Small fabrication shops weld frames, flanges and vessels of up to 300 kg, and now turn them over with a crane between seams. They need a floor-standing welding positioner: a machine that clamps the work to a round table, turns it slowly under the torch and tilts it, so that each seam lies flat. A regional supplier of welding equipment will build it to order and service it with ordinary workshop tools.

The machine stands indoors among spatter, grinding dust and dragged cables. A crane moves it between bays. The load must stay where it is when power fails. Welding current returns through the turning table and must not harm the bearings or load the protective earth. The welder needs both hands free while the table turns.

| Item | Target or limit |
|---|---|
| Yearly volume | 40 |
| Work | 300 kg, centre 150 mm off the table's axis and 200 mm above its face |
| Table | 600 mm diameter, for M16 clamps |
| Rotation | endless, both ways, 0.12 to 1.2 rpm |
| Tilt | 0 to 135 degrees, full travel within 40 s |
| Loading height, table level | 950 mm at most |
| Work diameter, table upright | at least 1,100 mm |
| Floor space, without work, loose controls and leads | 1,100 mm wide, 1,400 mm long |
| Machine mass | 220 kg at most |
| Welding return | 250 A at 60 % duty, M12 terminal |
| Supply | 400 V three-phase, 1.2 kW at most |
| Floor fixing | M16 anchors |
| Electrical standard | EN 60204-1, with emergency stop |
| Cost to build | €8,000 at most |

## Design

**1. What the load asks of each axis**

The load weighs 300 × 9.81 = 2,943 N. With its centre 150 mm off the axis, the table needs 2,943 × 0.15 = 441 N m. I put the table's face 110 mm from the tilt axis, so the load's centre lies √(310² + 150²) = 344 mm from that axis: 1,014 N m. With the cradle's own imbalance I take 1,050 N m.

**2. Two side plates and a cradle**

A single column with an overhung table is easier to walk round. Its pivot would carry at least 2,943 × (0.30 + 0.15) = 1,320 N m of bending. I hang a cradle between two plates instead. They stand 652 mm apart inside, which leaves 26 mm on each side of the table.

The tilt axis lies 750 mm up. Loading height is then 860 mm, and an upright table has 644 mm down to the rails' tops. Between level and upright, the plates reach at most 86 mm toward the table's plane and the table's back lies at 95 mm, so work wider than the frame clears them.

The base runs 335 mm forward of the axis. The load's centre can pass that edge by only 9 mm, and the machine's own weight outweighs it. The anchors stop it from shifting.

**3. Tilting through a toothed sector**

A reducer on the pivot would have to give the full 1,050 N m. A 173-tooth pitch, module 4, with a 17-tooth pinion divides that by 10.2. At 95 % efficiency the reducer gives 109 N m.

- Motor: 250 W at 1,680 rpm gives 1.42 N m. Through 250:1 at 45 % that is 160 N m, or about 1,500 N m at the axis.
- Speed: 4.0 degrees a second, so 135 degrees takes 34 s.
- Holding: the 50:1 worm locks itself, and the motor has a spring-applied brake.
- Overload: the inverter stops at 1.42 N m, but allows 2.1 N m for starting. If it failed to switch down, the axis would see about 2,300 N m and the pinion's teeth 6,650 / (15 × 4 × 0.303) = 366 MPa, too much for S355. Pinion and sector are of 42CrMo4.

The pivot pins are 30 mm thick. With load, cradle and tooth force all added, the far bearing takes at most 5.4 kN. At 87 mm from the boss that is 177 MPa, and 280 MPa at those 2,300 N m. S355 would leave little margin, so the pins are of 42CrMo4 too.

Flange bearings UCF206 are bolted outside the plates. A round pin and a diamond pin locate each one, which holds the gear centres at 380 mm without machined housings. That serves the cost aim.

Limit switches end the travel, and steel stops stand one degree beyond.

**4. Turning the table slowly**

The same gearmotor drives a 90-tooth wheel of module 3, which gives about 800 N m. One type for both axes saves cost and spares. At 0.12 rpm the motor makes only 160 rpm, so it has a separately driven fan.

Two tapered roller bearings, 32012 and 32010, carry the spindle back to back. With the table upright, the load sits 330 mm from the upper bearing. Over 75.5 mm between their middles that puts 12.9 kN on the lower bearing and 15.8 kN on the upper, well inside their static ratings of about 88 and 122 kN, even with the table's weight and tooth force added. A slewing ring would also do, but costs more.

At the same torque this pinion is the more heavily bent. At the inverter's limit of 1.42 N m its 28 mm shaft sees 6,310 N × 66 mm / 2,155 mm³ = 193 MPa, reversed at each turn, hence 42CrMo4 and a 2.5 mm fillet at the shoulder. The notch there raises it about 1.7 times, to some 330 MPa, so the shaft's fatigue strength has to be worked out before release.

**5. A path for the welding current**

Current runs through faceplate, hub, gear and spindle to a copper ring, then through two 28 mm brushes: 250 A / 12.3 cm² = 20 A/cm². A 50 mm² lead takes it to an M12 stud insulated from the frame, so neither the bearings nor the protective earth are its way home. The spindle still touches the frame through its bearings, so the power source's return must not be earthed; stray current is to be measured. Faceplate and hub are copper-plated, so their joints conduct.

**6. Light structure, machined after welding**

Solid bars would be simple but heavy. The cradle is a ladder of 80 × 40 × 3 mm tube, and the rails are 100 × 50 × 4 mm. At 40 a year, casting patterns do not pay, so sawn tube and laser-cut plate are welded.

Welding distorts, so the precise seats come afterwards. The 10 mm back plate is bored and its housing pad faced in one setting. The reducer's bars are then faced and reamed from that seat, which keeps the table's two gear axes parallel.

**7. Cables and controls**

- The motor cable hangs in a 500 mm loop, of which full tilt needs 420 mm. The welding lead has 510 mm for 476 mm. Both wear glass sleeves against spatter.
- The cabinet sits behind the rear wall and the tilt drive outside the far plate, within the floor space.
- A foot switch runs the table and leaves both hands free. A pendant sets speed, direction and tilt.
- Either stop button drops the main contactor, and both brakes close. EN 60204-1 sets one wire to each earth clamp.

**8. Making**

- Laser-cut, folded where needed: plates, covers, guards, cabinet, pendant. Fold lengths stop short of the corners.
- Sawn: rails, cradle tubes, tie, reducer bars. Rails and cross tube have 6 mm vents.
- Turned: spindle, housing, hub, pins, bosses. Bearing seats are ground.
- Hobbed: sector, table gear, pinions.
- Faceplate: 18 mm plate, faced to 15 mm on both sides.
- Bought: gearmotors, bearings, seals, brushes, switchgear, fasteners.

**9. Assembly and service**

1. Weld and coat frame and cradle, with machined seats masked.
2. Fit the tilt drive and switches to the frame.
3. Build the spindle in its housing, and screw it into the cradle.
4. Fit current ring, brushes, sector and striker.
5. Lower the cradle into mesh, then push in the pins and fit the flange bearings.
6. Fit table gear, table gearmotor, cover, hub and faceplate.
7. Fit guards, cable clamps, cabinet and pendant.

For service, the lower back cover comes off to grease the table's gears, and the table's gearmotor comes away from behind on its doweled plate. The screws of both take ordinary hexagon keys.

**10. Check against the brief**

| Target | Verdict |
|---|---|
| 40 a year | Met: no dedicated moulds or patterns |
| 300 kg at 150 and 200 mm | Running torque met: 1,500 for 1,050 N m, 800 for 441 N m. Start under full load, and reducers' output bearings under the overhung pinions: to be tested. Fatigue strength of the table's pinion shaft: to be worked out |
| Table, M16 clamps | Met: 600 mm, six 18 mm slots |
| 0.12 to 1.2 rpm, endless | Top speed met: 1,680 / (250 × 90 / 17) = 1.27 rpm. Endless met: no stop or cable limits the turn. Steadiness at 0.12 rpm to be tested |
| Tilt 135 degrees in 40 s | Met: 34 s |
| Loading height 950 mm | Met: 860 mm |
| Work diameter 1,100 mm | Met: 1,288 mm above the rails |
| Floor space | Met: 969 × 1,233 mm |
| Mass 220 kg | Missed: estimated at 250 kg, to be weighed. Before release, 30 kg must come off, or the buyer must accept the excess. To be worked out: how far side plates, faceplate and rear wall, 82 kg together, can be thinned or cut open and still carry the load and hang from the crane |
| Welding return | M12 met; heating at 250 A and stray current to be tested |
| 400 V, 1.2 kW | About 930 W: two motors at 65 % efficiency, plus 160 W of controls; to be tested |
| M16 anchors | Met: four 18 mm holes |
| Moved by crane | Four lifting eyes welded to the side plates; to be tested |
| Load held without power | Self-locking worms and brakes; to be tested loaded |
| EN 60204-1 | To be tested |
| €8,000 | Not costed: parts and labour have to be priced before release; serves it: welded structure, one gearmotor type, bought flange bearings, no encoders |

I see several weak spots, and all stay open. If the tilt reducer breaks, its worm and brake hold nothing and the work swings down; the cradle needs a second hold that acts on the sector or a pivot, which isn't in the model yet. A running motor at 2.1 N m would put 236 N m on a reducer, against 160 N m rated, so both inverters' limits are set to 1.42 N m, which gives 160 N m. Only the tilt's start has 2.1 N m, below 5 Hz: from rest the worms pass perhaps 30%, so a full load needs 109 / (250 × 0.30) = 1.45 N m, and the reducer sees about 158 N m. From 5 Hz up the worms must pass 109 / (250 × 1.42) = 31%; a start under full load has to be tested. The model still lacks the 30 kg saving. Table speed is read from the inverter's frequency, so motor slip is not seen; its error under full load has to be measured, and an encoder added if the inverter can't correct it. The sector's mesh is open and greased, so it needs cleaning in a dusty shop; if a wear test shows that this isn't enough, the sector must be covered.

design.py (build123d, millimetres) builds the pieces and their assembly, and ends with product, the parts list, where each made piece names the folder of its shop programs. Its other words: bodies: what moves as one, the first standing still; joins: how the copies of a body hold; joints: a tree, each at 0 in the pose drawn; couples: gears, screws, belts and cables; followers: pushed along until they touch; springs: their two ends; cables: drawn only; order: each copy with the way it comes from, and how far; show: about six seconds of the product at work; carries: the load of its use; yearly: how many are made in a year; spec: the ratings, loads, sizes and flows of such a product; drives: what moves each axis; tools: tool points with their payload. Part 1 of 4:

FILE: design.py
"""Welding positioner for kg: a welded frame, a cradle that tilts 135 degrees, and a 600 mm table that turns."""

from math import acos, asin, atan2, cos, degrees, hypot, pi, radians, sin, tan

from build123d import *


# ---- Axes
PIVOT_Z = 750
TILT = 57.5  # from level
TILT_TRAVEL = 135
OVERRUN = 1  # from the end of travel to the steel stops
TURN = 6.5
PAYLOAD = 300
LOAD_OFFSET, LOAD_HEIGHT = 150, 200  # of the rated load's centre, from the table's axis and face

# ---- Threads: pitch, and clearance hole
PITCH = {4: 0.7, 5: 0.8, 6: 1, 8: 1.25, 10: 1.5, 12: 1.75}
CLEAR = {4: 4.5, 5: 5.5, 6: 6.6, 8: 9, 10: 11, 12: 13.5}
LEAD = 1  # lead-in chamfer of seats and bores
EDGE_BREAK = 0.5  # of the faceplate's slots and back
SLIP = 0.04  # play of a pilot in its bore, off the shaft
SEAT = 0.04  # interference of a pressed bearing ring
RIVET_NUT_D, RIVET_NUT_HEAD, RIVET_NUT_L = 9, 10, 12  # M6 blind rivet nuts with a small countersunk head, in all 3 mm walls

# ---- Base
TUBE_WALL, RAIL_WALL = 3, 4  # EN 10219 hollow sections, with corners of twice the wall
VENT_D = 6
RAIL_W, RAIL_H, RAIL_L = 50, 100, 944
RAIL_X, RAIL_FRONT = 330, -335
RAIL_CAP_T = 3
RAIL_REAR = RAIL_FRONT + RAIL_L + 2 * RAIL_CAP_T
FOOT_W, FOOT_L, FOOT_T, FOOT_R = 105, 95, 6, 8
ANCHOR_D, ANCHOR_X = 18, 85  # for M16 anchors
BASE_TOP = FOOT_T + RAIL_H
CROSS_L, CROSS_Y = 2 * RAIL_X - RAIL_W, 140

# ---- Side plates, rear wall and eyes
PLATE_T = 8
PLATE_IN, PLATE_OUT = RAIL_X - PLATE_T / 2, RAIL_X + PLATE_T / 2
PLATE_FRONT, PLATE_REAR, PLATE_TOP = 220, RAIL_REAR, 808
NOSE_Y, NOSE_Z, KNEE_Z = -80, 683, 428
CREST_Y, SHOULDER_Z = 75, 705
NOSE_R, CREST_R = 35, 200
PIN_HOLE_D = 40
WALL_T, WALL_W, WALL_H, WALL_FLANGE = 3, 2 * RAIL_X + RAIL_W, 624, 45
WALL_Z, WALL_BACK = BASE_TOP - RAIL_W + WALL_H / 2, PLATE_REAR + WALL_T
WALL_FOLDS = {"top": (WALL_FLANGE, 2 * PLATE_IN - 12)}
EYE_R, EYE_HOLE_D, EYE_DROP, EYE_HEEL = 57, 56, 120, 32
EYE_Y, EYE_Z = (132, 563), 738

# ---- Pivots: UCF206 flange bearings
PIN_D, PIN_L, PIN_THREAD = 30, 189, 16
PIN_FLAT_AT, PIN_FLAT_W, PIN_FLAT_DEPTH = 9, 12, 1.5
BOSS_D, BOSS_L, BOSS_X = 50, 80, 185
UCF_SQUARE, UCF_BOLTS, UCF_FLANGE, UCF_HEIGHT, UCF_OVERALL, UCF_SET_Z = 108, 83, 13, 31, 40.2, 35.5
UCF_MOUTH_D, UCF_CAP_D, UCF_CAP_H, UCF_CAP_RIM = 58, 62, 21, 3
UCF_DOWEL_D, UCF_DOWEL_L, UCF_DOWELS = 6, 20, [(-47, 0), (47, 0)]  # a round pin and a diamond pin fix the tilt axis, and with it the centres of the tilt gears
DIAMOND_D, DIAMOND_LAND, DIAMOND_W = 5.9, 1.5, 4  # the head takes up 0.17 either way in the holes' distance
DIAMOND_SHANK_L, DIAMOND_PRESS = PLATE_T - 0.5, 0.02

# ---- Cradle: z is the table's axis, y runs up the slope
BEAM_W, BEAM_H = 40, 80
BEAM_X, BEAM_LOW, BEAM_HIGH = 225, -295, 325
BEAM_IN, BEAM_OUT = BEAM_X - BEAM_W / 2, BEAM_X + BEAM_W / 2
BEAM_CAP_T = 6
FRONT, BACK = BEAM_H / 2, -BEAM_H / 2
COVER_T, COVER_W, COVER_LOW, COVER_HIGH = 1.5, 474, -286, 322
COVER_HOLE_D = 126
COVER_SCREW_Y = (COVER_LOW + 10, COVER_HIGH - 10)
COVER_SCREWS = [(side * BEAM_X, y) for side in (-1, 1) for y in COVER_SCREW_Y]
BACK_T, BACK_L = 10, 230
REAR = BACK - BACK_T
RIB_H, RIB_Y = 40, 92
CARRIER_W, CARRIER_T, CARRIER_PLATE, CARRIER_ENDS, CARRIER_HOLE_D = 208, 13, 15, (103, 237), 12  # the plate under the table's reducer, faced on both sides
BAR_W, BAR_T, BAR_X, BAR_SCREW_Y, BAR_DOWEL_Y = 25, 15, 88, (150, 222), 186
BAR_ENDS = (RIB_Y + PLATE_T / 2, BEAM_HIGH - BEAM_W)
BAR_REBATE, BAR_SEAT = REAR + CARRIER_T - BACK, (CARRIER_ENDS[0] - 1, CARRIER_ENDS[1] + 8)  # the reducer plate's seat, milled after welding
BACK_COVER_GAP, BACK_COVER_MARGIN = 3, 22  # round the back plate and the end tubes; to the screws
BACK_COVERS = {"lower": (BEAM_LOW + BEAM_W + BACK_COVER_GAP, -BACK_L / 2 - BACK_COVER_GAP), "upper": (BACK_L / 2 + BACK_COVER_GAP, BEAM_HIGH - BEAM_W - BACK_COVER_GAP)}
BACK_COVER_SCREW_Y = {name: (start + BACK_COVER_MARGIN, end - BACK_COVER_MARGIN) for name, (start, end) in BACK_COVERS.items()}
TAB_W, TAB_L, TAB_T = 45, 96, 10
STRIKER_T, STRIKER_W, STRIKER_H, STRIKER_REACH, STRIKER_X = 4, 60, 62, 53, 112
STRIKER_BOLTS, STRIKER_BOLT_Z = 38, 8
STRIKER_FOLDS = {"bottom": (STRIKER_REACH, STRIKER_W)}
PAD_T, PAD_PLATE, PAD_W, PAD_L, PAD_Y, PAD_Z = 12, 15, 32, 156, 125, -14  # faced after welding
PAD_SCREWS, PAD_DOWEL, DOWEL_D, DOWEL_SLOT_L = (-60, 0, 60), 30, 10, 12  # a dowel that only clocks a piece stands in a short slot

# ---- Tilt gearing
TILT_MODULE, SECTOR_TEETH, PINION_TEETH = 4, 173, 17
TILT_BACKLASH = 0.2  # off each gear
SECTOR_T, SECTOR_X = 15, BEAM_OUT + PAD_T
SECTOR_R = TILT_MODULE * (SECTOR_TEETH + 2) / 2
SECTOR_ENDS = tuple(-(n + 0.5) * 360 / SECTOR_TEETH for n in (11, 84))  # each end lies in a tooth gap
SECTOR_TOP, SECTOR_BACK_L, SECTOR_HUB_R = 4, 430, 45
SECTOR_RIM, SECTOR_SPOKE, SECTOR_SPOKES = 42, 28, (-68, -120)
SECTOR_SCREWS = [(side * (PAD_Y + at), PAD_Z) for side in (-1, 1) for at in PAD_SCREWS]
SECTOR_DOWEL = (PAD_Y + PAD_DOWEL, PAD_Z)
TILT_CENTRES, TILT_PINION_ANGLE = TILT_MODULE * (SECTOR_TEETH + PINION_TEETH) / 2, -30
TILT_PINION = (TILT_CENTRES * cos(radians(TILT_PINION_ANGLE)), TILT_CENTRES * sin(radians(TILT_PINION_ANGLE)))
SPIGOT_PLAY = 0.2  # of the tilt reducer in the side plate
TILT_FACE = (59, 80)  # the pinion's teeth, from the reducer's face

# ---- Stops and limit switches
TIE_W, TIE_R = 60, 480
TIE_HOLE_W, TIE_HOLE_R = 61, 4  # passes the largest and sharpest tube of EN 10219: 60.6 wide, with corners of 4.8
TIE_HALF_ANGLE = (180 - TILT_TRAVEL) / 2 - OVERRUN
ARM_TIE = Rot(0, 0, -TIE_HALF_ANGLE) * Pos(TIE_R, 0)
PLATE_TIE = Rot(0, 0, -OVERRUN) * ARM_TIE
ARM_X = (-296, 156)
LOWER_NOSE, UPPER_NOSE, ARM_STEP, ARM_RING = (258, 290), (288, 322), 12, 48
ARM_SCREWS = ((334, -78), (334, -106))
SWITCH_AT, SWITCH_SCREWS = (308, -75), 22  # EN 50047
SLIDE_AT, SLIDE_W, SLIDE_H, SLIDE_T, SLIDE_TRAVEL = (317, -92), 56, 58, 6, 6  # the slotted bracket that a switch is set by
SWITCH_T, LEVER_Y, LEVER_L, ROLLER_D = 30, 18, 30, 18
LEVER_LEAN, LEVER_SWING = (40, -40), 65  # a switch opens after 23 degrees of its swing, and has used 35 at the steel stop

# ---- Faceplate and hub
TABLE_D, TABLE_T, TABLE_EDGE = 600, 15, 1
TABLE_PLATE = 18  # faced and ground on both sides
SLOTS, SLOT_W, SLOT_FROM, SLOT_TO = 6, 18, 120, 256  # for M16 clamps
TABLE_PCD, TABLE_SINK_D, SPIGOT_D = 168, 28, 40
HUB_D, HUB_H, HUB_FLANGE_T, HUB_NECK_D, HUB_SEAT = 200, 60, 16, 120, 20
HUB_PCD, HUB_COUNTERBORE_D, PILOT_D = 92, 18, 60
HUB_DOWEL_ANGLE, HUB_SLOT_DEPTH = 30, 15

# ---- Table gearing and spindle, along the table's axis
TABLE_MODULE, GEAR_TEETH, TABLE_BACKLASH = 3, 90, 0.08  # backlash off each gear
TABLE_CENTRES = TABLE_MODULE * (GEAR_TEETH + PINION_TEETH) / 2
GEAR_Z, GEAR_W, GEAR_WEB, GEAR_RECESS_D = 5, 30, 12, 240
GEAR_HOLE_D, GEAR_HOLE_PCD = 40, 184
GEAR_TOP = GEAR_Z + GEAR_W
TABLE_Z = GEAR_TOP + HUB_H + TABLE_T
TABLE_FACE = (GEAR_Z - 1 - REAR, GEAR_TOP + 1 - REAR)
FLANGE_TOP, FLANGE_T, PILOT_TOP = GEAR_TOP - GEAR_WEB, 15, 52
UPPER_BEARING, UPPER_Z = (60, 95, 23, 17.5), -8  # 32012: bore, outside, width, cup
LOWER_BEARING, LOWER_Z = (50, 80, 20, 15.5), -105  # 32010
UPPER_SEAT, LOWER_SEAT = UPPER_BEARING[1] - SEAT, LOWER_BEARING[1] - SEAT
UPPER_SEAL, LOWER_SEAL, SEAL_W = (75, 100), (62, 85), 10  # DIN 3760
UPPER_SHOULDER, LOWER_SHOULDER = UPPER_Z - UPPER_BEARING[2], LOWER_Z + LOWER_BEARING[2]
SLEEVE_L, LOCKNUT_H, LOCKNUT_PITCH = 14, 14, 1.5
THREAD_FROM, THREAD_TO, THREAD_RELIEF, TAIL_D, TAIL_Z = -117, -135, 4, 40, -144
HOUSING_TOP, HOUSING_END = 4, -117
HOUSING_FLANGE_D, HOUSING_FLANGE_T, HOUSING_HEAD_D, HOUSING_PILOT_D, HOUSING_PCD = 160, 10, 116, 100, 136
HOUSING_PAD_T, HOUSING_PAD_PLATE, HOUSING_PAD_FLATS, HOUSING_PAD_BORE, HOUSING_PAD_HOLE_D = 4, 6, 148, 104, 12  # the housing's seat, faced after welding
HOUSING_Z = BACK + HOUSING_PAD_T

# ---- Welding return
RING_D, RING_L, RING_WEB, RING_POCKET_D, RING_PCD = 60, 70, 15, 40, 24
RING_SOCKET = THREAD_TO - TAIL_Z + 1
BRUSH_D, BRUSH_L, BRUSH_PITCH, BRUSH_Z = 28, 32, 33, THREAD_TO - RING_L / 2  # the two faces carry 20 A/cm2 at 250 A
HOLDER_W, HOLDER_H, HOLDER_L, HOLDER_Y, HOLDER_SCREWS = 56, RING_L, 50, -83, 36
SPRING_D, SPRING_WIRE, SPRING_FREE = 20, 1.6, 37  # 40 kPa on a new brush, 20 on a worn one
SPRING_FITTED = -HOLDER_Y - RING_D / 2 - BRUSH_L
INSULATOR_T, INSULATOR_L, INSULATOR_R, INSULATOR_SCREW_Z, PIGTAIL_HOLE_D = 10, 120, 4, -103, 14
BRACKET_T, BRACKET_FOOT, BRACKET_H, BRACKET_SCREWS, BRACKET_SCREW_Y = 6, 38, 68, 26, -106
BRACKET_FOLDS = {"top": (BRACKET_H, HOLDER_W)}
TERMINAL_AT, TERMINAL_THREAD, LUG_T, LUG_WASHER_T = 30, 13, 3, 2
PIGTAIL_Y, PIGTAIL_THREAD, PIGTAIL_LUG_W, PIGTAIL_LUG_T, PIGTAIL_LUG_L, PIGTAIL_WASHER_T = 8, 10, 11, 2, 22, 1.5  # an eye passes through spring and insulator
STUD_AT, STUD_COLLAR_D, STUD_COLLAR_T, STUD_FLATS, STUD_ENDS = (297, 630), 30, 10, 24, (48, 28)
STUD_WASHER_T, STUD_SPRING_T = 2.5, 3
BUSH_W, BUSH_R, BUSH_T, BUSH_RIM, BUSH_SPIGOT_W, BUSH_SPIGOT_L, BUSH_BORE, BUSH_PLAY = 44, 6, 4.6, 2, 32, 1.4, 12.5, 0.4

# ---- Cables between frame and cradle
LEAD_D, MOTOR_CABLE_D, SWITCH_CABLE_D, CLIP_REACH = 14, 10, 6, 16
LEAD_BEND, MOTOR_BEND = 46, 33  # radii where they lie still
LEAD_CLIP_AT, TIE_CLIP_X = (129, 50), -205
LEAD_SLEEVE_D, MOTOR_SLEEVE_D = 18, 14  # the clamps' bores
CLAMP_L, CLAMP_W, CLAMP_H, CLAMP_SCREWS, CLAMP_SINK_D, CLAMP_SINK = 42, 30, 33, 26, 11, 7  # DIN 3015-1, group 2
POST_W, POST_T, POST_R = 48, 10, 15
CRADLE_POST = ((0, 60), 135)  # the middle of its clamp, from its root; and the way that the clamp aims the loop
TIE_POST = ((25, 40), -30)
LEAD_X, LEAD_POST_Y, MOTOR_POST_Y = 205, 88, 35
ARM_CLAMP = Pos(384, -162) * Rot(0, 0, 240)

# ---- Gearmotors: NMRV 040/063 double worm reducer, IEC 71 B14 motor; z is the output axis
MAIN_RATIO, FIRST_RATIO = 50, 5  # the main worm has one start and a lead angle of 4.6 degrees, so it locks itself
MOTOR_RPM = 1680  # of the tilt, at 60 Hz
MAIN_CENTRES, MAIN_SQUARE, MAIN_W = 63, 144, 104
FIRST_CENTRES, FIRST_SQUARE, FIRST_W, FIRST_X, INPUT_REACH = 40, 100, 72, -145, 70
FIRST_RIM, FIRST_PCD = 3, 75
REDUCER_SPIGOT_D, REDUCER_PCD, HOLLOW_D, HOLLOW_OUTSIDE, HOLLOW_PROUD = 80, 95, 28, 45, 4
MOTOR_FLANGE_D, MOTOR_PCD, MOTOR_FIN_D, MOTOR_L, MOTOR_SHAFT_D = 105, 85, 130, 140, 14
MOTOR_BOX_W, MOTOR_BOX_TOP, MOTOR_BOX_Z, MOTOR_GLAND_Y, MOTOR_GLAND_L = 84, 116, -60, 88, 22
COWL_D, COWL_FROM, FORCED_END, PLAIN_END = 136, -126, -286, -240
FAN_BOX_W, FAN_BOX_TOP, FAN_BOX_Z = 88, 120, -211
SHAFT_END, SHAFT_NECK_D, SHAFT_FILLET, SHAFT_THREAD = -106, 38, 2.5, 24
KEY_W, KEY_H, KEY_L, KEY_DEPTH, KEY_Z, END_WASHER_T = 8, 7, 70, 4, -58, 3  # DIN 6885 A

# ---- Drive guard
SHEET_T = 1.5
GUARD_W, GUARD_H, GUARD_DEPTH, GUARD_LIP = 330, 440, 187, 24
GUARD_Y, GUARD_Z = PLATE_FRONT + 2 + GUARD_W / 2, 212 + GUARD_H / 2
GUARD_FOLDS = {"left": (GUARD_DEPTH, GUARD_H - 2 * SHEET_T - 0.5), "right": (GUARD_DEPTH, GUARD_H - 2 * SHEET_T - 0.5, GUARD_LIP, 340),
               "bottom": (GUARD_DEPTH, GUARD_W - 2 * SHEET_T - 0.5, GUARD_LIP, 300)}
GUARD_SCREWS = [(GUARD_W / 2 + 14, y) for y in (-150, 0, 150)] + [(x, -GUARD_H / 2 - 14) for x in (-125, 125)]
VENT_L, VENT_W, VENT_PITCH = 70, 6, 14
WALL_CLIP, PLATE_CLIP = (260, 132), (470, 132)  # for the tilt motor's cable

# ---- Guard over the tilt pinion
HOOD_W, HOOD_H, HOOD_DEPTH, HOOD_LIP, HOOD_LIP_L, HOOD_SHIFT, HOOD_VISOR = 88, 116, 76, 22, 60, 14, 25
HOOD_FOLDS = {"right": (HOOD_DEPTH, HOOD_H - 2 * SHEET_T - 0.5), **{side: (HOOD_DEPTH, HOOD_W - 2 * SHEET_T - 0.5, HOOD_LIP, HOOD_LIP_L) for side in ("top", "bottom")}}
BAFFLE_H, BAFFLE_DEPTH, BAFFLE_AT = 49, 32, -78
BAFFLE_FOLDS = {side: (BAFFLE_DEPTH, BAFFLE_H) for side in ("left", "right")}
HOOD_SCREWS = [(x, side * (HOOD_H / 2 + 13)) for x in (-18, 18) for side in (-1, 1)]

# ---- Control cabinet and pendant, seen from the rear
CABINET_W, CABINET_H, CABINET_DEPTH, CABINET_LIP, CABINET_AT = 400, 440, 160, 26, (-45, 420)
CABINET_FOLDS = {**{side: (CABINET_DEPTH, CABINET_W - 2 * SHEET_T - 0.5, -CABINET_LIP, CABINET_W - 2 * SHEET_T - 0.5) for side in ("top", "bottom")},
                 **{side: (CABINET_DEPTH, CABINET_H - 2 * SHEET_T - 0.5) for side in ("left", "right")}}
GASKET_W, GASKET_T, GASKET_FITTED, GASKET_AT = 20, 3, 2, 15  # its middle, from the cabinet's outside
LID_W, LID_H, LID_RIM = CABINET_W + 6, CABINET_H + 6, 14
LID_FOLDS = {"top": (LID_RIM, LID_W - 2 * SHEET_T - 0.5), "bottom": (LID_RIM, LID_W - 2 * SHEET_T - 0.5),
             "left": (LID_RIM, LID_H - 2 * SHEET_T - 0.5), "right": (LID_RIM, LID_H - 2 * SHEET_T - 0.5)}
END_LIP_SCREWS = [(x, side * (CABINET_H / 2 - GASKET_AT)) for x in (-160, 160) for side in (-1, 1)]
LID_SCREWS = [*END_LIP_SCREWS, *[(side * (CABINET_W / 2 - GASKET_AT), 0) for side in (-1, 1)]]
CABINET_SCREWS = [(x, y) for x in (-130, 130) for y in (-135, 165)]
CHASSIS_W, CHASSIS_H, CHASSIS_T, CHASSIS_Y, STANDOFF_L = 340, 350, 2, 15, 10
CHASSIS_TOP = STANDOFF_L + CHASSIS_T
CHASSIS_SCREWS = [(x, CHASSIS_Y + y) for x in (-155, 155) for y in (-162, 162)]
DIN_L, DIN_H, DIN_X, DIN_Y, DIN_HOLES = 200, 7.5, 65, (125, 0, -110), 180  # EN 60715 rail, 35 wide
DIN_SCREWS = [(DIN_X + side * DIN_HOLES / 2, y) for y in DIN_Y for side in (-1, 1)]
INVERTER_X, INVERTER_Y, INVERTER_SIZE, INVERTER_HOLES = (-138, -74), 25, (60, 155, 130), 172  # the first tilts, the second turns the table
INVERTER_SCREWS = [(x, INVERTER_Y + side * INVERTER_HOLES / 2) for x in INVERTER_X for side in (-1, 1)]
GLAND_Y, POWER_GLAND, SIGNAL_GLANDS = -185, 100, (60, 20, 140)  # the last of the small ones is for the frame's earth wire
GLAND_BORE = {20: 10.4, 12: 6.4}
GLAND_ACCESS_D, GLAND_THREAD, GLAND_L = 34, 8, 26
TILT_LEAD_AT, MAINS_AT, PENDANT_LEAD_AT, PEDAL_LEAD_AT, STOP_AT, ISOLATOR_AT = (0, 42), (170, 120), (40, 100), (80, 100), (-95, 115), (125, 124)
FAN_AT, FAN_SQUARE, FAN_T, FAN_HOLES, FAN_OPENING_D, OUTLET_AT = (148, 80), 80, 25, 71.5, 76, (-90, 70)
FILTER_SQUARE, FILTER_T, FILTER_MAT_T = 86, 10, 6
EARTH_AT, LID_EARTH_AT, FRAME_EARTH_AT, EARTH_STUD_L = (166, -182), (110, 150), (215, GLAND_Y), 16
EARTH_TERMINALS, EARTH_COLLAR_D, EARTH_COLLAR_T = 6, 14, 3
EARTH_LUG_T, EARTH_LUG_L, EARTH_BARREL_D = 0.8, 16, 4  # DIN 46234, 2.5 mm2
BOND_X, BOND_Y, BOND_BEND = 144, 62, 18  # the control supplies' earth wires run up beside the second row and along under the first
TOOTHED_T, CLINCH_HOLE = 0.7, {4: 5.4, 5: 6.4, 6: 8.7}
DEVICE_HOLE_D, DEVICE_L = 22.5, 32  # IEC 60947-5-1 panel hole
PENDANT_W, PENDANT_H, PENDANT_DEPTH, PENDANT_LIP, PENDANT_AT = 150, 220, 66, 20, (-70, 50)
PENDANT_FOLDS = {**{side: (PENDANT_DEPTH, PENDANT_W - 2 * SHEET_T - 0.5, -PENDANT_LIP, PENDANT_W - 2 * SHEET_T - 0.5) for side in ("top", "bottom")},
                 **{side: (PENDANT_DEPTH, PENDANT_H - 2 * SHEET_T - 0.5) for side in ("left", "right")}}
PENDANT_GASKET_W, PENDANT_GASKET_AT = 15, 12
PENDANT_TOP = PENDANT_DEPTH + GASKET_FITTED + SHEET_T
PENDANT_END_SCREWS = [(x, side * (PENDANT_H / 2 - PENDANT_GASKET_AT)) for x in (-50, 50) for side in (-1, 1)]
PENDANT_SCREWS = [*PENDANT_END_SCREWS, *[(side * (PENDANT_W / 2 - PENDANT_GASKET_AT), 0) for side in (-1, 1)]]
PENDANT_DEVICES = [(x, y) for y in (58, 2, -54) for x in (-33, 33)]
PENDANT_GLAND_Z = 24
HANDLE_SPAN, HANDLE_H, HANDLE_W, HANDLE_FOOT, HANDLE_Z = 94, 40, 18, 6, 36
HOLSTER_W, HOLSTER_H, HOLSTER_DEPTH, HOLSTER_LIP, HOLSTER_SLOT = PENDANT_W + 8, 120, PENDANT_TOP + 7.5, 17, 32
FLARE_L, FLARE_ANGLE, FLARE_MARGIN = 15, 30, 2  # the lead-in at the holster's mouth
HOLSTER_FOLDS = {"bottom": (PENDANT_DEPTH - 10, HOLSTER_W - 2 * SHEET_T - 0.5),
                 **{side: (HOLSTER_DEPTH, HOLSTER_H - 2 * SHEET_T - 0.5, -HOLSTER_LIP, HOLSTER_H - 20) for side in ("left", "right")}}
COIL_AT, COIL_R, PEDAL_COIL_AT, PEDAL_COIL_R = (230, 930), 120, (175, 1160), 90  # the leads of pendant and foot switch lie coiled on the floor
PLUG_AT, PEDAL_AT, PEDAL_SIZE = (-80, 930, 30), (440, 1090, 0), (90, 160, 50)
# Modules: width, height, depth. Each row stands close-packed on its rail, between two end clamps
MODULES = {"Transformer": (84, 90, 104), "Power supply": (40, 90, 100), "Control breaker": (36, 85, 68), "Main breaker": (54, 85, 68), "Brake relay": (27, 70, 60),
           "Safety relay": (22.5, 99, 114), "Main contactor": (45, 77, 86), "Terminal strip": (132, 50, 44), "Earth terminal": (8, 50, 44), "End clamp": (8, 47, 35)}
DIN_ROWS = (("Transformer", "Power supply", "Main breaker"), ("Brake relay", "Brake relay", "Safety relay", "Control breaker", "Main contactor"), ("Terminal strip", *["Earth terminal"] * EARTH_TERMINALS))

UP = (Align.CENTER, Align.CENTER, Align.MIN)
DOWN = (Align.CENTER, Align.CENTER, Align.MAX)
SIDE_ANGLE = {"right": 0, "top": 90, "left": 180, "bottom": 270}


def polar(r, angle):
    return (r * cos(radians(angle)), r * sin(radians(angle)))


def bolt_circle(pcd, count, start=0):
    return [polar(pcd / 2, start + k * 360 / count) for k in range(count)]


def square(side):
    return [(x * side / 2, y * side / 2) for x in (-1, 1) for y in (-1, 1)]


def spot(place, local=(0, 0)):
    """The x and y of a point in a turned frame."""
    return tuple((place * Pos(local)).position)[:2]


def chamfered(corners):
    """The points of a half section (r, z); a third number chamfers that corner."""
    points = []
    for k, (r, z, *size) in enumerate(corners):
        for other in (corners[k - 1], corners[(k + 1) % len(corners)]) if size else ():
            share = size[0] / hypot(other[0] - r, other[1] - z)
            points.append((r + (other[0] - r) * share, z + (other[1] - z) * share))
        points += [] if size else [(r, z)]
    return points


def half_section(corners):
    with BuildSketch(Plane.XZ) as section:
        with BuildLine():
            Polyline(chamfered(corners), close=True)
        make_face()
    return section.sketch


def turned(corners):
    with BuildPart() as piece:
        revolve(half_section(corners), Axis.Z)
    return piece.part


def rounded_outline(corners):
    """A polygon; a third number rounds that corner."""
    with BuildSketch() as outline:
        with BuildLine():
            Polyline([corner[:2] for corner in corners], close=True)
        make_face()
        for x, y, *radius in corners:
            if radius:
                fillet(outline.vertices().sort_by_distance((x, y, 0))[0], radius[0])
    return outline.sketch


def tapped_hole(d, depth):
    """A blind thread below z = 0, with the tap drill's hole three pitches deeper."""
    core, floor = (d - PITCH[d]) / 2, depth + 3 * PITCH[d]
    with BuildPart() as hole:
        revolve(half_section([(0, 0), (d / 2, 0), (d / 2, -depth), (core, -depth), (core, -floor), (0, -floor - core * tan(radians(31)))]), Axis.Z)
    return hole.part


def rivet_nut_hole():
    """Through a 3 mm wall below z = 0."""
    r, head = RIVET_NUT_D / 2, RIVET_NUT_HEAD / 2
    with BuildPart() as hole:
        revolve(half_section([(0, 0), (head, 0), (r, r - head), (r, -TUBE_WALL), (0, -TUBE_WALL)]), Axis.Z)
    return hole.part


def gear_outline(module, teeth, backlash):
    """Involute teeth of 20 degrees with the hob's root fillet, the first on +x."""
    pitch_r, pressure = module * teeth / 2, radians(20)
    base_r, tip_r, root_r = pitch_r * cos(pressure), pitch_r + module, pitch_r - 1.25 * module
    foot_r = root_r + 0.35 * module
    start_r = max(base_r, foot_r)

    def half_tooth(r):
        roll = acos(min(base_r / r, 1))
        return degrees((pi * module / 2 - backlash) / (2 * pitch_r) + tan(pressure) - pressure - tan(roll) + roll)

    radii = [start_r + (tip_r - start_r) * (k / 5) ** 1.5 for k in range(6)]
    half_foot = degrees(asin(start_r * sin(radians(half_tooth(start_r))) / foot_r))
    half_root = half_foot + degrees(0.33 * module / root_r)
    with BuildSketch() as outline:
        with BuildLine():
            edges = []
            for k in range(teeth):
                middle, following = k * 360 / teeth, (k + 1) * 360 / teeth
                for side in (-1, 1):
                    edges.append(Edge.make_spline([Vector(polar(r, middle + side * half_tooth(r))) for r in radii]))
                    foot = polar(foot_r, middle + side * half_foot)
                    if foot_r < start_r:
                        edges.append(Edge.make_line(foot, polar(start_r, middle + side * half_tooth(start_r))))
                    edges.append(Edge.make_tangent_arc(polar(root_r, middle + side * half_root), polar(1, middle + side * (half_root - 90)), foot))
                edges.append(Edge.make_three_point_arc(*(polar(tip_r, middle + side * half_tooth(tip_r)) for side in (-1, 0, 1))))
                edges.append(Edge.make_three_point_arc(*(polar(root_r, a) for a in (middle + half_root, (middle + following) / 2, following - half_root))))
            add(edges)
        make_face()
    return outline.sketch


def box_tube(width, height, start, end, wall=TUBE_WALL):
    """Hollow section along x."""
    with BuildPart() as tube:
        with BuildSketch(Plane.YZ.offset(start)):
            RectangleRounded(width, height, 2 * wall)
            RectangleRounded(width - 2 * wall, height - 2 * wall, wall, mode=Mode.SUBTRACT)
        extrude(amount=end - start)
    return tube.part


def flat_base(width, height, t, folds):
    """Left, bottom, right and top of what stays flat between the bends."""
    return [sign * (size / 2 - 2 * t * (side in folds)) for side, sign, size in (("left", -1, width), ("bottom", -1, height), ("right", 1, width), ("top", 1, height))]


def bend_span(width, height, t, folds, side):
    """Where that side's bend begins and ends, along the side."""
    left, bottom, right, top = flat_base(width, height, t, folds)
    start, end = {"right": (bottom, top), "top": (-right, -left), "left": (-top, -bottom), "bottom": (left, right)}[side]
    return max(start, -folds[side][1] / 2), min(end, folds[side][1] / 2)


def folded(width, height, t, folds):
    """Sheet on z = 0 with walls folded up, inside radius t. folds: side: (depth, length, lip outward or -lip inward, lip's length)."""
    left, bottom, right, top = flat_base(width, height, t, folds)
    with BuildPart() as sheet:
        with Locations(((left + right) / 2, (bottom + top) / 2)):
            Box(right - left, top - bottom, t, align=UP)
        for side, (depth, length, *lip) in folds.items():
            edge = (width if side in ("left", "right") else height) / 2
            across = Plane(Rot(0, 0, SIDE_ANGLE[side]) * Plane.XZ.location)
            start, end = bend_span(width, height, t, folds, side)
            with BuildSketch(across.offset(-end)):
                with Locations((edge - 2 * t, 2 * t)):
                    Circle(2 * t)
                    Circle(t, mode=Mode.SUBTRACT)
                    Rectangle(2 * t, 2 * t, align=(Align.MIN, Align.MAX), mode=Mode.INTERSECT)
            extrude(amount=end - start)
            with BuildSketch(across):
                with Locations((edge, 2 * t)):
                    Rectangle(t, depth - (4 if lip else 2) * t, align=(Align.MAX, Align.MIN))
            extrude(amount=length / 2, both=True)
            if lip:
                reach, lip_length = lip
                centre = edge + t if reach > 0 else edge - 2 * t
                with BuildSketch(across):
                    with Locations((centre, depth - 2 * t)):
                        Circle(2 * t)
                        Circle(t, mode=Mode.SUBTRACT)
                        Rectangle(2 * t, 2 * t, align=(Align.MAX if reach > 0 else Align.MIN, Align.MIN), mode=Mode.INTERSECT)
                    with Locations(((centre + edge + reach) / 2, depth - t / 2)):
                        Rectangle(abs(edge + reach - centre), t)
                extrude(amount=lip_length / 2, both=True)
    return sheet.part


def at(origin, z=(0, 0, 1), x=None):
    return Plane(origin, x_dir=x, z_dir=z).location


# ======== Frame

def make_rail():
    with BuildPart() as rail:
        add(box_tube(RAIL_W, RAIL_H, -RAIL_L / 2, RAIL_L / 2, RAIL_WALL))
        Cylinder(VENT_D / 2, RAIL_H, align=DOWN, mode=Mode.SUBTRACT)
    return rail.part


def make_cross_tube():
    with BuildPart() as tube:
        add(box_tube(RAIL_H, RAIL_W, -CROSS_L / 2, CROSS_L / 2))
        Cylinder(VENT_D / 2, RAIL_W, align=DOWN, mode=Mode.SUBTRACT)
    return tube.part


def make_rail_cap():
    with BuildPart() as cap:
        with BuildSketch():
            RectangleRounded(RAIL_W, RAIL_H, 2 * RAIL_WALL)
        extrude(amount=RAIL_CAP_T)
    return cap.part


def make_foot():
    with BuildPart() as foot:
        extrude(rounded_outline([(0, -FOOT_L / 2, 2), (FOOT_W, -FOOT_L / 2, FOOT_R), (FOOT_W, FOOT_L / 2, FOOT_R), (0, FOOT_L / 2, 2)]), FOOT_T, dir=(0, 0, 1))
        with Locations((ANCHOR_X, 0, FOOT_T)):
            Hole(ANCHOR_D / 2)
    return foot.part


def tie_hole(place):
    """The tube is tacked against the side that lies away from the tilt axis; the welds fill the play."""
    with BuildSketch() as hole:
        with Locations(place * Pos((TIE_W - TIE_HOLE_W) / 2, 0)):
            RectangleRounded(TIE_HOLE_W, TIE_HOLE_W, TIE_HOLE_R)
    return hole.sketch


def make_near_plate():
    """Origin on the tilt axis; x runs to the rear and y up."""
    corners = [(PLATE_FRONT, BASE_TOP), (PLATE_REAR, BASE_TOP), (PLATE_REAR, SHOULDER_Z, 10), (CREST_Y, PLATE_TOP, CREST_R),
               (NOSE_Y, PLATE_TOP, NOSE_R), (NOSE_Y, NOSE_Z, NOSE_R), (PLATE_FRONT, KNEE_Z, NOSE_R)]
    with BuildPart() as plate:
        extrude(rounded_outline([(y, z - PIVOT_Z, *r) for y, z, *r in corners]), PLATE_T, dir=(0, 0, 1))
        Hole(PIN_HOLE_D / 2)
        with Locations(*square(UCF_BOLTS)):
            Hole(CLEAR[10] / 2)
        with Locations(*UCF_DOWELS):
            Hole(UCF_DOWEL_D / 2)
    return plate.part


FAR_REDUCER_HOLES = [(TILT_PINION[0] + x, TILT_PINION[1] + y) for x, y in bolt_circle(REDUCER_PCD, 4, 45)]
HOOD_PLACE = Rot(0, 0, TILT_PINION_ANGLE) * Pos(TILT_CENTRES + HOOD_SHIFT, 0)
FAR_THREADS = [*[(GUARD_Y + x, GUARD_Z - y - PIVOT_Z) for x, y in GUARD_SCREWS], *[spot(HOOD_PLACE, place) for place in HOOD_SCREWS], (PLATE_CLIP[0], PLATE_CLIP[1] - PIVOT_Z)]


def make_far_plate():
    with BuildPart() as plate:
        add(make_near_plate())
        extrude(tie_hole(PLATE_TIE), PLATE_T, dir=(0, 0, 1), mode=Mode.SUBTRACT)
        with Locations(TILT_PINION):  # for the reducer's spigot
            Hole((REDUCER_SPIGOT_D + SPIGOT_PLAY) / 2)
        with Locations(*FAR_REDUCER_HOLES):
            Hole(CLEAR[8] / 2)
        with Locations(*FAR_THREADS):  # M6
            Hole(6 / 2)
    return plate.part


DIAMOND_SECTION = [(0, 0), ((UCF_DOWEL_D + DIAMOND_PRESS) / 2, 0, LEAD / 2), ((UCF_DOWEL_D + DIAMOND_PRESS) / 2, DIAMOND_SHANK_L), (DIAMOND_D / 2, DIAMOND_SHANK_L),
                   (DIAMOND_D / 2, UCF_DOWEL_L, LEAD / 2), (0, UCF_DOWEL_L)]
DIAMOND_TIP = DIAMOND_D / 2 * DIAMOND_W / (DIAMOND_W - DIAMOND_LAND)  # where two flats would meet, beyond a land
DIAMOND_CORNERS = [(0, DIAMOND_TIP), (DIAMOND_W / 2, 0), (0, -DIAMOND_TIP), (-DIAMOND_W / 2, 0)]


def make_diamond_pin():
    """Its round shank is pressed into a side plate with the head's two lands square to the line of both pins."""
    with BuildPart() as pin:
        revolve(half_section(DIAMOND_SECTION), Axis.Z)
        with BuildSketch(Plane.XY.offset(DIAMOND_SHANK_L)):
            Circle(UCF_DOWEL_D)
            Polygon(*DIAMOND_CORNERS[::-1], align=None, mode=Mode.SUBTRACT)
        extrude(amount=UCF_DOWEL_L, mode=Mode.SUBTRACT)
    return pin.part


def on_wall(x, y):
    """A place on the cabinet's back, in the rear wall's coordinates."""
    return (CABINET_AT[0] - x, CABINET_AT[1] + y - WALL_Z)


WALL_NUTS = [*[on_wall(*place) for place in CABINET_SCREWS], (WALL_CLIP[0], WALL_CLIP[1] - WALL_Z)]


def make_rear_wall():
    with BuildPart() as wall:
        add(folded(WALL_W, WALL_H, WALL_T, WALL_FOLDS))
        with Locations(*[at((x, y, 0), (0, 0, -1)) for x, y in WALL_NUTS]):
            add(rivet_nut_hole(), mode=Mode.SUBTRACT)
        with Locations(*[on_wall(x, GLAND_Y) for x in (POWER_GLAND, *SIGNAL_GLANDS)]):
            Hole(GLAND_ACCESS_D / 2)
        with BuildSketch():  # keys the return stud's bushes
            with Locations((STUD_AT[0], STUD_AT[1] - WALL_Z)):
                RectangleRounded(BUSH_SPIGOT_W + BUSH_PLAY, BUSH_SPIGOT_W + BUSH_PLAY, BUSH_R)
        extrude(amount=WALL_T, mode=Mode.SUBTRACT)
    return wall.part


def make_lifting_eye():
    """The root lies on x = 0."""
    to_heel = (EYE_HEEL - EYE_R, -EYE_DROP)
    x, y = polar(EYE_R, degrees(atan2(to_heel[1], to_heel[0]) + acos(EYE_R / hypot(*to_heel))))
    with BuildPart() as eye:
        with BuildSketch():
            with BuildLine():
                Polyline((0, 0), (0, -EYE_DROP), (EYE_HEEL, -EYE_DROP), (EYE_R + x, y))
                ThreePointArc((EYE_R + x, y), (EYE_R, EYE_R), (0, 0))
            make_face()
            with Locations((EYE_R, 0)):
                Circle(EYE_HOLE_D / 2, mode=Mode.SUBTRACT)
        extrude(amount=PLATE_T / 2, both=True)
    return eye.part


TIE_NUT = at((TIE_CLIP_X, 0, -TIE_W / 2), (0, 0, -1), (-1, 0, 0))


def make_tie_tube():
    """Passes loosely through both arms and the far plate, and butts on the near one. The welding jig places tie and arms from the pivot holes."""
    with BuildPart() as tube:
        add(box_tube(TIE_W, TIE_W, -PLATE_IN, PLATE_OUT))
        with Locations(TIE_NUT):
            add(rivet_nut_hole(), mode=Mode.SUBTRACT)
    return tube.part


CLAMP_HOLES = [(0, side * CLAMP_SCREWS / 2) for side in (-1, 1)]


def clamp_threads(clamp):
    return [spot(clamp, hole) for hole in CLAMP_HOLES]


def on_post(middle, aim):
    return Pos(middle) * Rot(0, 0, aim)


def clamp_post(middle, aim):
    """Its root lies on y = 0; it holds a clamp in the plane that the loop swings in."""
    (x, y), half = middle, POST_W / 2
    with BuildPart() as post:
        extrude(rounded_outline([(-half, 0), (half, 0), (x + half, y), (x + half, y + half, POST_R), (x - half, y + half, POST_R), (x - half, y)]), POST_T, dir=(0, 0, -1))
        with Locations(*clamp_threads(on_post(middle, aim))):  # M6
            Hole(6 / 2)
    return post.part


def make_tie_post():
    return clamp_post(*TIE_POST)


def make_cradle_post():
    return clamp_post(*CRADLE_POST)


def arm_plate(inner_corners, threads):
    """Origin on the tilt axis; at that end of its swing, the cradle's back lies on y = BACK."""
    ring = [(*spot(ARM_TIE, (x * ARM_RING, y * ARM_RING)), 24) for x, y in ((-1, -1), (1, -1), (1, 1))]
    with BuildPart() as arm:
        extrude(rounded_outline([*inner_corners, *ring, (SWITCH_AT[0] + 40, BACK - ARM_STEP, 30), (LOWER_NOSE[1], BACK - ARM_STEP, 4)]), PLATE_T, dir=(0, 0, 1))
        extrude(tie_hole(ARM_TIE), PLATE_T, dir=(0, 0, 1), mode=Mode.SUBTRACT)
        with Locations(*threads):  # M6
            Hole(6 / 2)
    return arm.part


SWITCH_ARM_THREADS = [*ARM_SCREWS, *clamp_threads(ARM_CLAMP)]


def make_switch_arm():
    return arm_plate([(LOWER_NOSE[1], SLIDE_AT[1] - SLIDE_H / 2, 15)], SWITCH_ARM_THREADS)


def at_other_end(x, y):
    """A place on the cradle, when it has swung to the other end: mirrored about the line through the tie."""
    return polar(hypot(x, y), -2 * TIE_HALF_ANGLE - degrees(atan2(y, x)))


def make_stop_arm():
    """Each nose lands across both webs of one of the cradle's end tubes."""
    return arm_plate([(LOWER_NOSE[1], BACK, 2), (LOWER_NOSE[0], BACK, 2), (*at_other_end(UPPER_NOSE[0], BACK - 30), 15), *[(*at_other_end(x, BACK), 2) for x in UPPER_NOSE]], ARM_SCREWS)


SWITCH_HOLES = [(SWITCH_AT[0] + side * SWITCH_SCREWS / 2, SWITCH_AT[1]) for side in (-1, 1)]


def make_switch_bracket():
    """Origin on the tilt axis, as for the arms; the slots set where the switch opens."""
    with BuildPart() as bracket:
        with BuildSketch():
            with Locations(SLIDE_AT):
                RectangleRounded(SLIDE_W, SLIDE_H, 4)
            with Locations(*ARM_SCREWS):
                SlotCenterToCenter(SLIDE_TRAVEL, CLEAR[6], rotation=90, mode=Mode.SUBTRACT)
        extrude(amount=SLIDE_T)
        with Locations(*SWITCH_HOLES):  # M4
            Hole(4 / 2)
    return bracket.part


def make_drive_guard():
    """A hood, open below; x runs to the rear and y down."""
    with BuildPart() as guard:
        add(folded(GUARD_W, GUARD_H, SHEET_T, GUARD_FOLDS))
        with Locations(*GUARD_SCREWS):
            Hole(CLEAR[6] / 2, 2 * GUARD_DEPTH)
        with BuildSketch():  # cooling slots
            with Locations((0, -GUARD_H / 4)):
                with GridLocations(VENT_L + 20, VENT_PITCH, 3, 5):
                    SlotOverall(VENT_L, VENT_W)
        extrude(amount=SHEET_T, mode=Mode.SUBTRACT)
    return guard.part


def make_pinion_guard():
    """Open toward the sector; the visor reaches past the mesh."""
    with BuildPart() as guard:
        add(folded(HOOD_W, HOOD_H, SHEET_T, HOOD_FOLDS))
        extrude(rounded_outline([(-HOOD_W / 2, -HOOD_W / 2), (-HOOD_W / 2, HOOD_W / 2), (-HOOD_W / 2 - HOOD_VISOR, HOOD_W / 2, 10), (-HOOD_W / 2 - HOOD_VISOR, -HOOD_W / 2, 10)]), SHEET_T, dir=(0, 0, 1))
        with Locations(*HOOD_SCREWS):
            Hole(CLEAR[6] / 2, 2 * HOOD_DEPTH)
    return guard.part


def make_pinion_baffle():
    """Shuts the guard's open side, between the sector and the side plate."""
    with BuildPart() as baffle:
        add(folded(HOOD_H, BAFFLE_H, WALL_T, BAFFLE_FOLDS))
    return baffle.part


# ======== Cradle

SIDE_BACK_NUTS = [y for pair in BACK_COVER_SCREW_Y.values() for y in pair]


def make_cradle_side():
    with BuildPart() as side:
        add(box_tube(BEAM_W, BEAM_H, BEAM_LOW, BEAM_HIGH))
        Cylinder(BOSS_D / 2, BEAM_W, rotation=(90, 0, 0), mode=Mode.SUBTRACT)
        with Locations(*[at((y, 0, FRONT)) for y in COVER_SCREW_Y], *[at((y, 0, BACK), (0, 0, -1)) for y in SIDE_BACK_NUTS]):
            add(rivet_nut_hole(), mode=Mode.SUBTRACT)
    return side.part


END_NUTS = [(STRIKER_X + side * STRIKER_BOLTS / 2, -BEAM_W / 2, STRIKER_BOLT_Z) for side in (-1, 1)]


def make_cradle_end():
    """In the upper copy the two holes face inward and vent the tube."""
    with BuildPart() as end:
        add(box_tube(BEAM_W, BEAM_H, -BEAM_IN, BEAM_IN))
        with Locations(*[at(place, (0, -1, 0)) for place in END_NUTS]):
            add(rivet_nut_hole(), mode=Mode.SUBTRACT)
    return end.part


def make_cradle_cap():
    with BuildPart() as cap:
        with BuildSketch():
            RectangleRounded(BEAM_W, BEAM_H, 2)
        extrude(amount=BEAM_CAP_T)
    return cap.part


HOUSING_HOLES = bolt_circle(HOUSING_PCD, 6)
BRACKET_HOLES = [(side * BRACKET_SCREWS / 2, BRACKET_SCREW_Y) for side in (-1, 1)]


def carrier_notch(edge, floor):
    """The corners of a notch that clears the reducer plate, from right to left."""
    x = CARRIER_W / 2 + BACK_COVER_GAP
    return [(x, edge, 2), (x, floor, 8), (-x, floor, 8), (-x, edge, 2)]


def make_back_plate():
    with BuildPart() as plate:
        extrude(rounded_outline([(-BEAM_OUT, -BACK_L / 2, 2), (BEAM_OUT, -BACK_L / 2, 2), (BEAM_OUT, BACK_L / 2, 2), *carrier_notch(BACK_L / 2, CARRIER_ENDS[0] - BACK_COVER_GAP),
                                 (-BEAM_OUT, BACK_L / 2, 2)]), BACK_T, dir=(0, 0, 1))
        with Locations((0, 0, BACK_T)):
            CounterSinkHole(HOUSING_PILOT_D / 2, HOUSING_PILOT_D / 2 + LEAD / 2, counter_sink_angle=90)
        with Locations(*HOUSING_HOLES):  # M10
            Hole(10 / 2)
        with Locations(*BRACKET_HOLES, LEAD_CLIP_AT):  # M6
            Hole(6 / 2)
    return plate.part


def make_housing_pad():
    """Faced in the setting in which the back plate is bored; the housing's screws pass through it, and its flats leave room for the ribs' welds."""
    with BuildPart() as pad:
        with BuildSketch():
            Circle(HOUSING_FLANGE_D / 2)
            Rectangle(2 * HOUSING_FLANGE_D, HOUSING_PAD_FLATS, mode=Mode.INTERSECT)
        extrude(amount=HOUSING_PAD_T)
        Hole(HOUSING_PAD_BORE / 2)
        with Locations(*HOUSING_HOLES):
            Hole(HOUSING_PAD_HOLE_D / 2)
    return pad.part

def make_reducer_bar():
    """Lies on the back plate's ledge for welding; its seat is then milled parallel to the housing's."""
    with BuildPart() as bar:
        with Locations((sum(BAR_ENDS) / 2, 0)):
            Box(BAR_ENDS[1] - BAR_ENDS[0], BAR_W, BAR_T, align=UP)
        with Locations((sum(BAR_SEAT) / 2, 0)):
            Box(BAR_SEAT[1] - BAR_SEAT[0], BAR_W, BAR_REBATE, align=UP, mode=Mode.SUBTRACT)
        with Locations(*[(y, 0) for y in BAR_SCREW_Y]):  # M10
            Hole(10 / 2)
        with Locations((BAR_DOWEL_Y, 0)):
            Hole(DOWEL_D / 2)
    return bar.part


CARRIER_HOLES = [(side * BAR_X, y) for side in (-1, 1) for y in BAR_SCREW_Y]
CARRIER_DOWELS = [(side * BAR_X, BAR_DOWEL_Y) for side in (-1, 1)]
CARRIER_REDUCER_HOLES = [(x, TABLE_CENTRES + y) for x, y in bolt_circle(REDUCER_PCD, 4, 45)]


def make_reducer_plate():
    """Comes off from behind with the gearmotor and its pinion; two dowels, in a hole and a slot, fix the mesh."""
    with BuildPart() as plate:
        with BuildSketch():
            with Locations((0, sum(CARRIER_ENDS) / 2)):
                RectangleRounded(CARRIER_W, CARRIER_ENDS[1] - CARRIER_ENDS[0], 12)
        extrude(amount=CARRIER_T)
        with Locations(at((0, TABLE_CENTRES, 0), (0, 0, -1))):
            CounterSinkHole(REDUCER_SPIGOT_D / 2, REDUCER_SPIGOT_D / 2 + LEAD / 2, counter_sink_angle=90)
        with Locations(*CARRIER_REDUCER_HOLES):
            Hole(CLEAR[8] / 2)
        with Locations(*CARRIER_HOLES):
            Hole(CARRIER_HOLE_D / 2)
        with BuildSketch():
            with Locations(CARRIER_DOWELS[0]):
                Circle(DOWEL_D / 2)
            with Locations(CARRIER_DOWELS[1]):
                SlotOverall(DOWEL_SLOT_L, DOWEL_D)
        extrude(amount=CARRIER_T, mode=Mode.SUBTRACT)
    return plate.part


def make_rib():
    with BuildPart() as rib:
        with BuildSketch():
            Rectangle(2 * BEAM_IN, RIB_H)
        extrude(amount=PLATE_T / 2, both=True)
    return rib.part


BOSS_SECTION = [(PIN_D / 2, 0, LEAD), ((BOSS_D - SLIP) / 2, 0, LEAD), ((BOSS_D - SLIP) / 2, BOSS_L, LEAD), (PIN_D / 2, BOSS_L, LEAD)]


def make_pivot_boss():
    with BuildPart() as boss:
        revolve(half_section(BOSS_SECTION), Axis.Z)
        with Locations(at((0, 0, PIN_FLAT_AT), (1, 0, 0))):  # M8
            Cylinder(8 / 2, BOSS_D, align=UP, mode=Mode.SUBTRACT)
    return boss.part


PIN_SECTION = [(0, 0), ((PIN_D - SLIP / 2) / 2, 0, LEAD), ((PIN_D - SLIP / 2) / 2, PIN_L, LEAD), (0, PIN_L)]


def make_pivot_pin():
    with BuildPart() as pin:
        revolve(half_section(PIN_SECTION), Axis.Z)
        with Locations((PIN_D / 2, 0, PIN_FLAT_AT)):  # flat for the set screw
            Box(2 * PIN_FLAT_DEPTH, PIN_D, PIN_FLAT_W, mode=Mode.SUBTRACT)
        with Locations((0, 0, PIN_L)):
            add(tapped_hole(10, PIN_THREAD), mode=Mode.SUBTRACT)
    return pin.part


def make_level_tab():
    with BuildPart() as tab:
        extrude(rounded_outline([(0, 0), (0, -TAB_L), (TAB_W, -TAB_L, 4), (TAB_W, 0, 4)]), TAB_T, dir=(0, 0, 1))
    return tab.part


def make_sector_pad():
    """The dowel's hole is used in the upper copy only."""
    with BuildPart() as pad:
        with BuildSketch():
            RectangleRounded(PAD_L, PAD_W, 6)
        extrude(amount=PAD_T)
        with Locations(*[(x, 0) for x in PAD_SCREWS]):  # M10
            Hole(10 / 2)
        with Locations((PAD_DOWEL, 0)):
            Hole(DOWEL_D / 2)
    return pad.part


def make_striker():
    with BuildPart() as striker:
        add(folded(STRIKER_W, STRIKER_H, STRIKER_T, STRIKER_FOLDS))
        with Locations(*[(side * STRIKER_BOLTS / 2, STRIKER_BOLT_Z - BACK - STRIKER_H / 2) for side in (-1, 1)]):
            Hole(CLEAR[6] / 2)
    return striker.part


def make_cradle_cover():
    with BuildPart() as cover:
        with BuildSketch():
            with Locations((0, (COVER_LOW + COVER_HIGH) / 2)):
                RectangleRounded(COVER_W, COVER_HIGH - COVER_LOW, 3)
        extrude(amount=COVER_T)
        Hole(COVER_HOLE_D / 2)
        with Locations(*COVER_SCREWS):
            Hole(CLEAR[6] / 2)
    return cover.part


def back_cover(name, notch=()):
    start, end = BACK_COVERS[name]
    with BuildPart() as cover:
        extrude(rounded_outline([(-COVER_W / 2, end, 3), (COVER_W / 2, end, 3), (COVER_W / 2, start, 3), *notch, (-COVER_W / 2, start, 3)]), COVER_T, dir=(0, 0, 1))
        with Locations(*[(side * BEAM_X, y) for side in (-1, 1) for y in BACK_COVER_SCREW_Y[name]]):
            Hole(CLEAR[6] / 2)
    return cover.part


def make_lower_back_cover():
    return back_cover("lower")


def make_upper_back_cover():
    return back_cover("upper", carrier_notch(BACK_COVERS["upper"][0], CARRIER_ENDS[1] + BACK_COVER_GAP))


def sector_blank(tip_r=SECTOR_R):
    """The sector's plate before boring and hobbing."""
    first, last = SECTOR_ENDS
    with BuildSketch() as blank:
        with BuildLine():
            ThreePointArc(polar(tip_r, first), polar(tip_r, -90), polar(tip_r, last))
            Polyline(polar(tip_r, last), polar(SECTOR_R - 60, last), (-SECTOR_BACK_L / 2, SECTOR_TOP), (SECTOR_BACK_L / 2, SECTOR_TOP), polar(SECTOR_R - 20, first), polar(tip_r, first))
        make_face()
        Circle(SECTOR_HUB_R)
        with BuildSketch(mode=Mode.SUBTRACT) as windows:
            Circle(SECTOR_R - SECTOR_RIM)
            with Locations((0, SECTOR_TOP - SECTOR_RIM)):
                Rectangle(2 * SECTOR_R, SECTOR_R, align=(Align.CENTER, Align.MAX), mode=Mode.INTERSECT)
            Polygon((SECTOR_BACK_L / 2 - 60, 0), polar(SECTOR_R, first - 16), (SECTOR_R, 0), align=None, mode=Mode.SUBTRACT)
            Polygon((-SECTOR_BACK_L / 2, 0), polar(SECTOR_R, last + 30), (-SECTOR_R, 0), align=None, mode=Mode.SUBTRACT)
            Circle(SECTOR_HUB_R + SECTOR_RIM, mode=Mode.SUBTRACT)
            with Locations(*[Rot(0, 0, angle) for angle in SECTOR_SPOKES]):
                Rectangle(SECTOR_R, SECTOR_SPOKE, align=(Align.MIN, Align.CENTER), mode=Mode.SUBTRACT)
            fillet(windows.vertices(), 15)
        with Locations(*SECTOR_SCREWS):
            Circle(CLEAR[10] / 2, mode=Mode.SUBTRACT)
    return blank.sketch


def make_sector():
    """Centred by its bore on the pivot boss, and clocked by one dowel."""
    with BuildPart() as sector:
        extrude(sector_blank(SECTOR_R + 1), SECTOR_T, dir=(0, 0, 1))
        with Locations(at((0, 0, 0), (0, 0, -1))):
            CounterSinkHole(BOSS_D / 2, BOSS_D / 2 + LEAD / 2, counter_sink_angle=90)
        with BuildSketch():
            with Locations(SECTOR_DOWEL):
                SlotOverall(DOWEL_SLOT_L, DOWEL_D)
        extrude(amount=SECTOR_T, mode=Mode.SUBTRACT)
        extrude(gear_outline(TILT_MODULE, SECTOR_TEETH, TILT_BACKLASH), SECTOR_T, dir=(0, 0, 1), mode=Mode.INTERSECT)
    return sector.part


def pinion_section(module, face):
    tip_r, shaft_r = module * (PINION_TEETH + 2) / 2, (HOLLOW_D - SLIP / 2) / 2
    return [(0, SHAFT_END), (shaft_r, SHAFT_END, LEAD), (shaft_r, HOLLOW_PROUD), (SHAFT_NECK_D / 2, HOLLOW_PROUD, LEAD / 2), (SHAFT_NECK_D / 2, face[0], 2 * LEAD),
            (tip_r, face[0], LEAD), (tip_r, face[1], LEAD), (0, face[1])]


def pinion_shaft(module, face, backlash):
    """Origin on the reducer's mounting face."""
    with BuildPart() as shaft:
        revolve(half_section(pinion_section(module, face)), Axis.Z)
        fillet(shaft.edges().filter_by(GeomType.CIRCLE).filter_by_position(Axis.Z, HOLLOW_PROUD - 0.1, HOLLOW_PROUD + 0.1).sort_by(SortBy.RADIUS)[0], SHAFT_FILLET)
        with BuildSketch(Plane.XY.offset(face[0])):
            Circle(module * PINION_TEETH)
            add(gear_outline(module, PINION_TEETH, backlash), mode=Mode.SUBTRACT)
        extrude(amount=face[1] - face[0], mode=Mode.SUBTRACT)
        with BuildSketch(Plane.YZ.offset(HOLLOW_D / 2 - KEY_DEPTH)):
            with Locations((0, KEY_Z)):
                SlotOverall(KEY_L, KEY_W, rotation=90)
        extrude(amount=KEY_H, mode=Mode.SUBTRACT)
        with Locations(at((0, 0, SHAFT_END), (0, 0, -1))):
            add(tapped_hole(10, SHAFT_THREAD), mode=Mode.SUBTRACT)
    return shaft.part


def make_tilt_pinion():
    return pinion_shaft(TILT_MODULE, TILT_FACE, TILT_BACKLASH)


def make_table_pinion():
    return pinion_shaft(TABLE_MODULE, TABLE_FACE, TABLE_BACKLASH)


# ======== Table; housing and spindle have their origin on the tilt axis

HOUSING_SECTION = [
    (LOWER_SEAL[1] / 2, HOUSING_END, LEAD), (HOUSING_PILOT_D / 2 - 1, HOUSING_END, LEAD), (HOUSING_PILOT_D / 2 - 1, REAR - 2), ((HOUSING_PILOT_D - SLIP) / 2, REAR),
    ((HOUSING_PILOT_D - SLIP) / 2, HOUSING_Z), (HOUSING_FLANGE_D / 2, HOUSING_Z, LEAD), (HOUSING_FLANGE_D / 2, HOUSING_Z + HOUSING_FLANGE_T, LEAD), (HOUSING_HEAD_D / 2, HOUSING_Z + HOUSING_FLANGE_T),
    (HOUSING_HEAD_D / 2, HOUSING_TOP, LEAD), (UPPER_SEAL[1] / 2, HOUSING_TOP, LEAD), (UPPER_SEAL[1] / 2, HOUSING_TOP - SEAL_W), (UPPER_SEAT / 2, HOUSING_TOP - SEAL_W, LEAD / 2),
    (UPPER_SEAT / 2, UPPER_SHOULDER), (UPPER_BEARING[1] / 2 - 6, UPPER_SHOULDER), (UPPER_BEARING[1] / 2 - 6, LOWER_SHOULDER + 10), (LOWER_BEARING[1] / 2 - 4, LOWER_SHOULDER + 10),
    (LOWER_BEARING[1] / 2 - 4, LOWER_SHOULDER), (LOWER_SEAT / 2, LOWER_SHOULDER), (LOWER_SEAT / 2, HOUSING_END + SEAL_W, LEAD / 2), (LOWER_SEAL[1] / 2, HOUSING_END + SEAL_W)]


def make_bearing_housing():
    with BuildPart() as housing:
        revolve(half_section(HOUSING_SECTION), Axis.Z)
        with Locations(*[(x, y, HOUSING_Z) for x, y in HOUSING_HOLES]):
            Hole(CLEAR[10] / 2, HOUSING_FLANGE_T)
    return housing.part
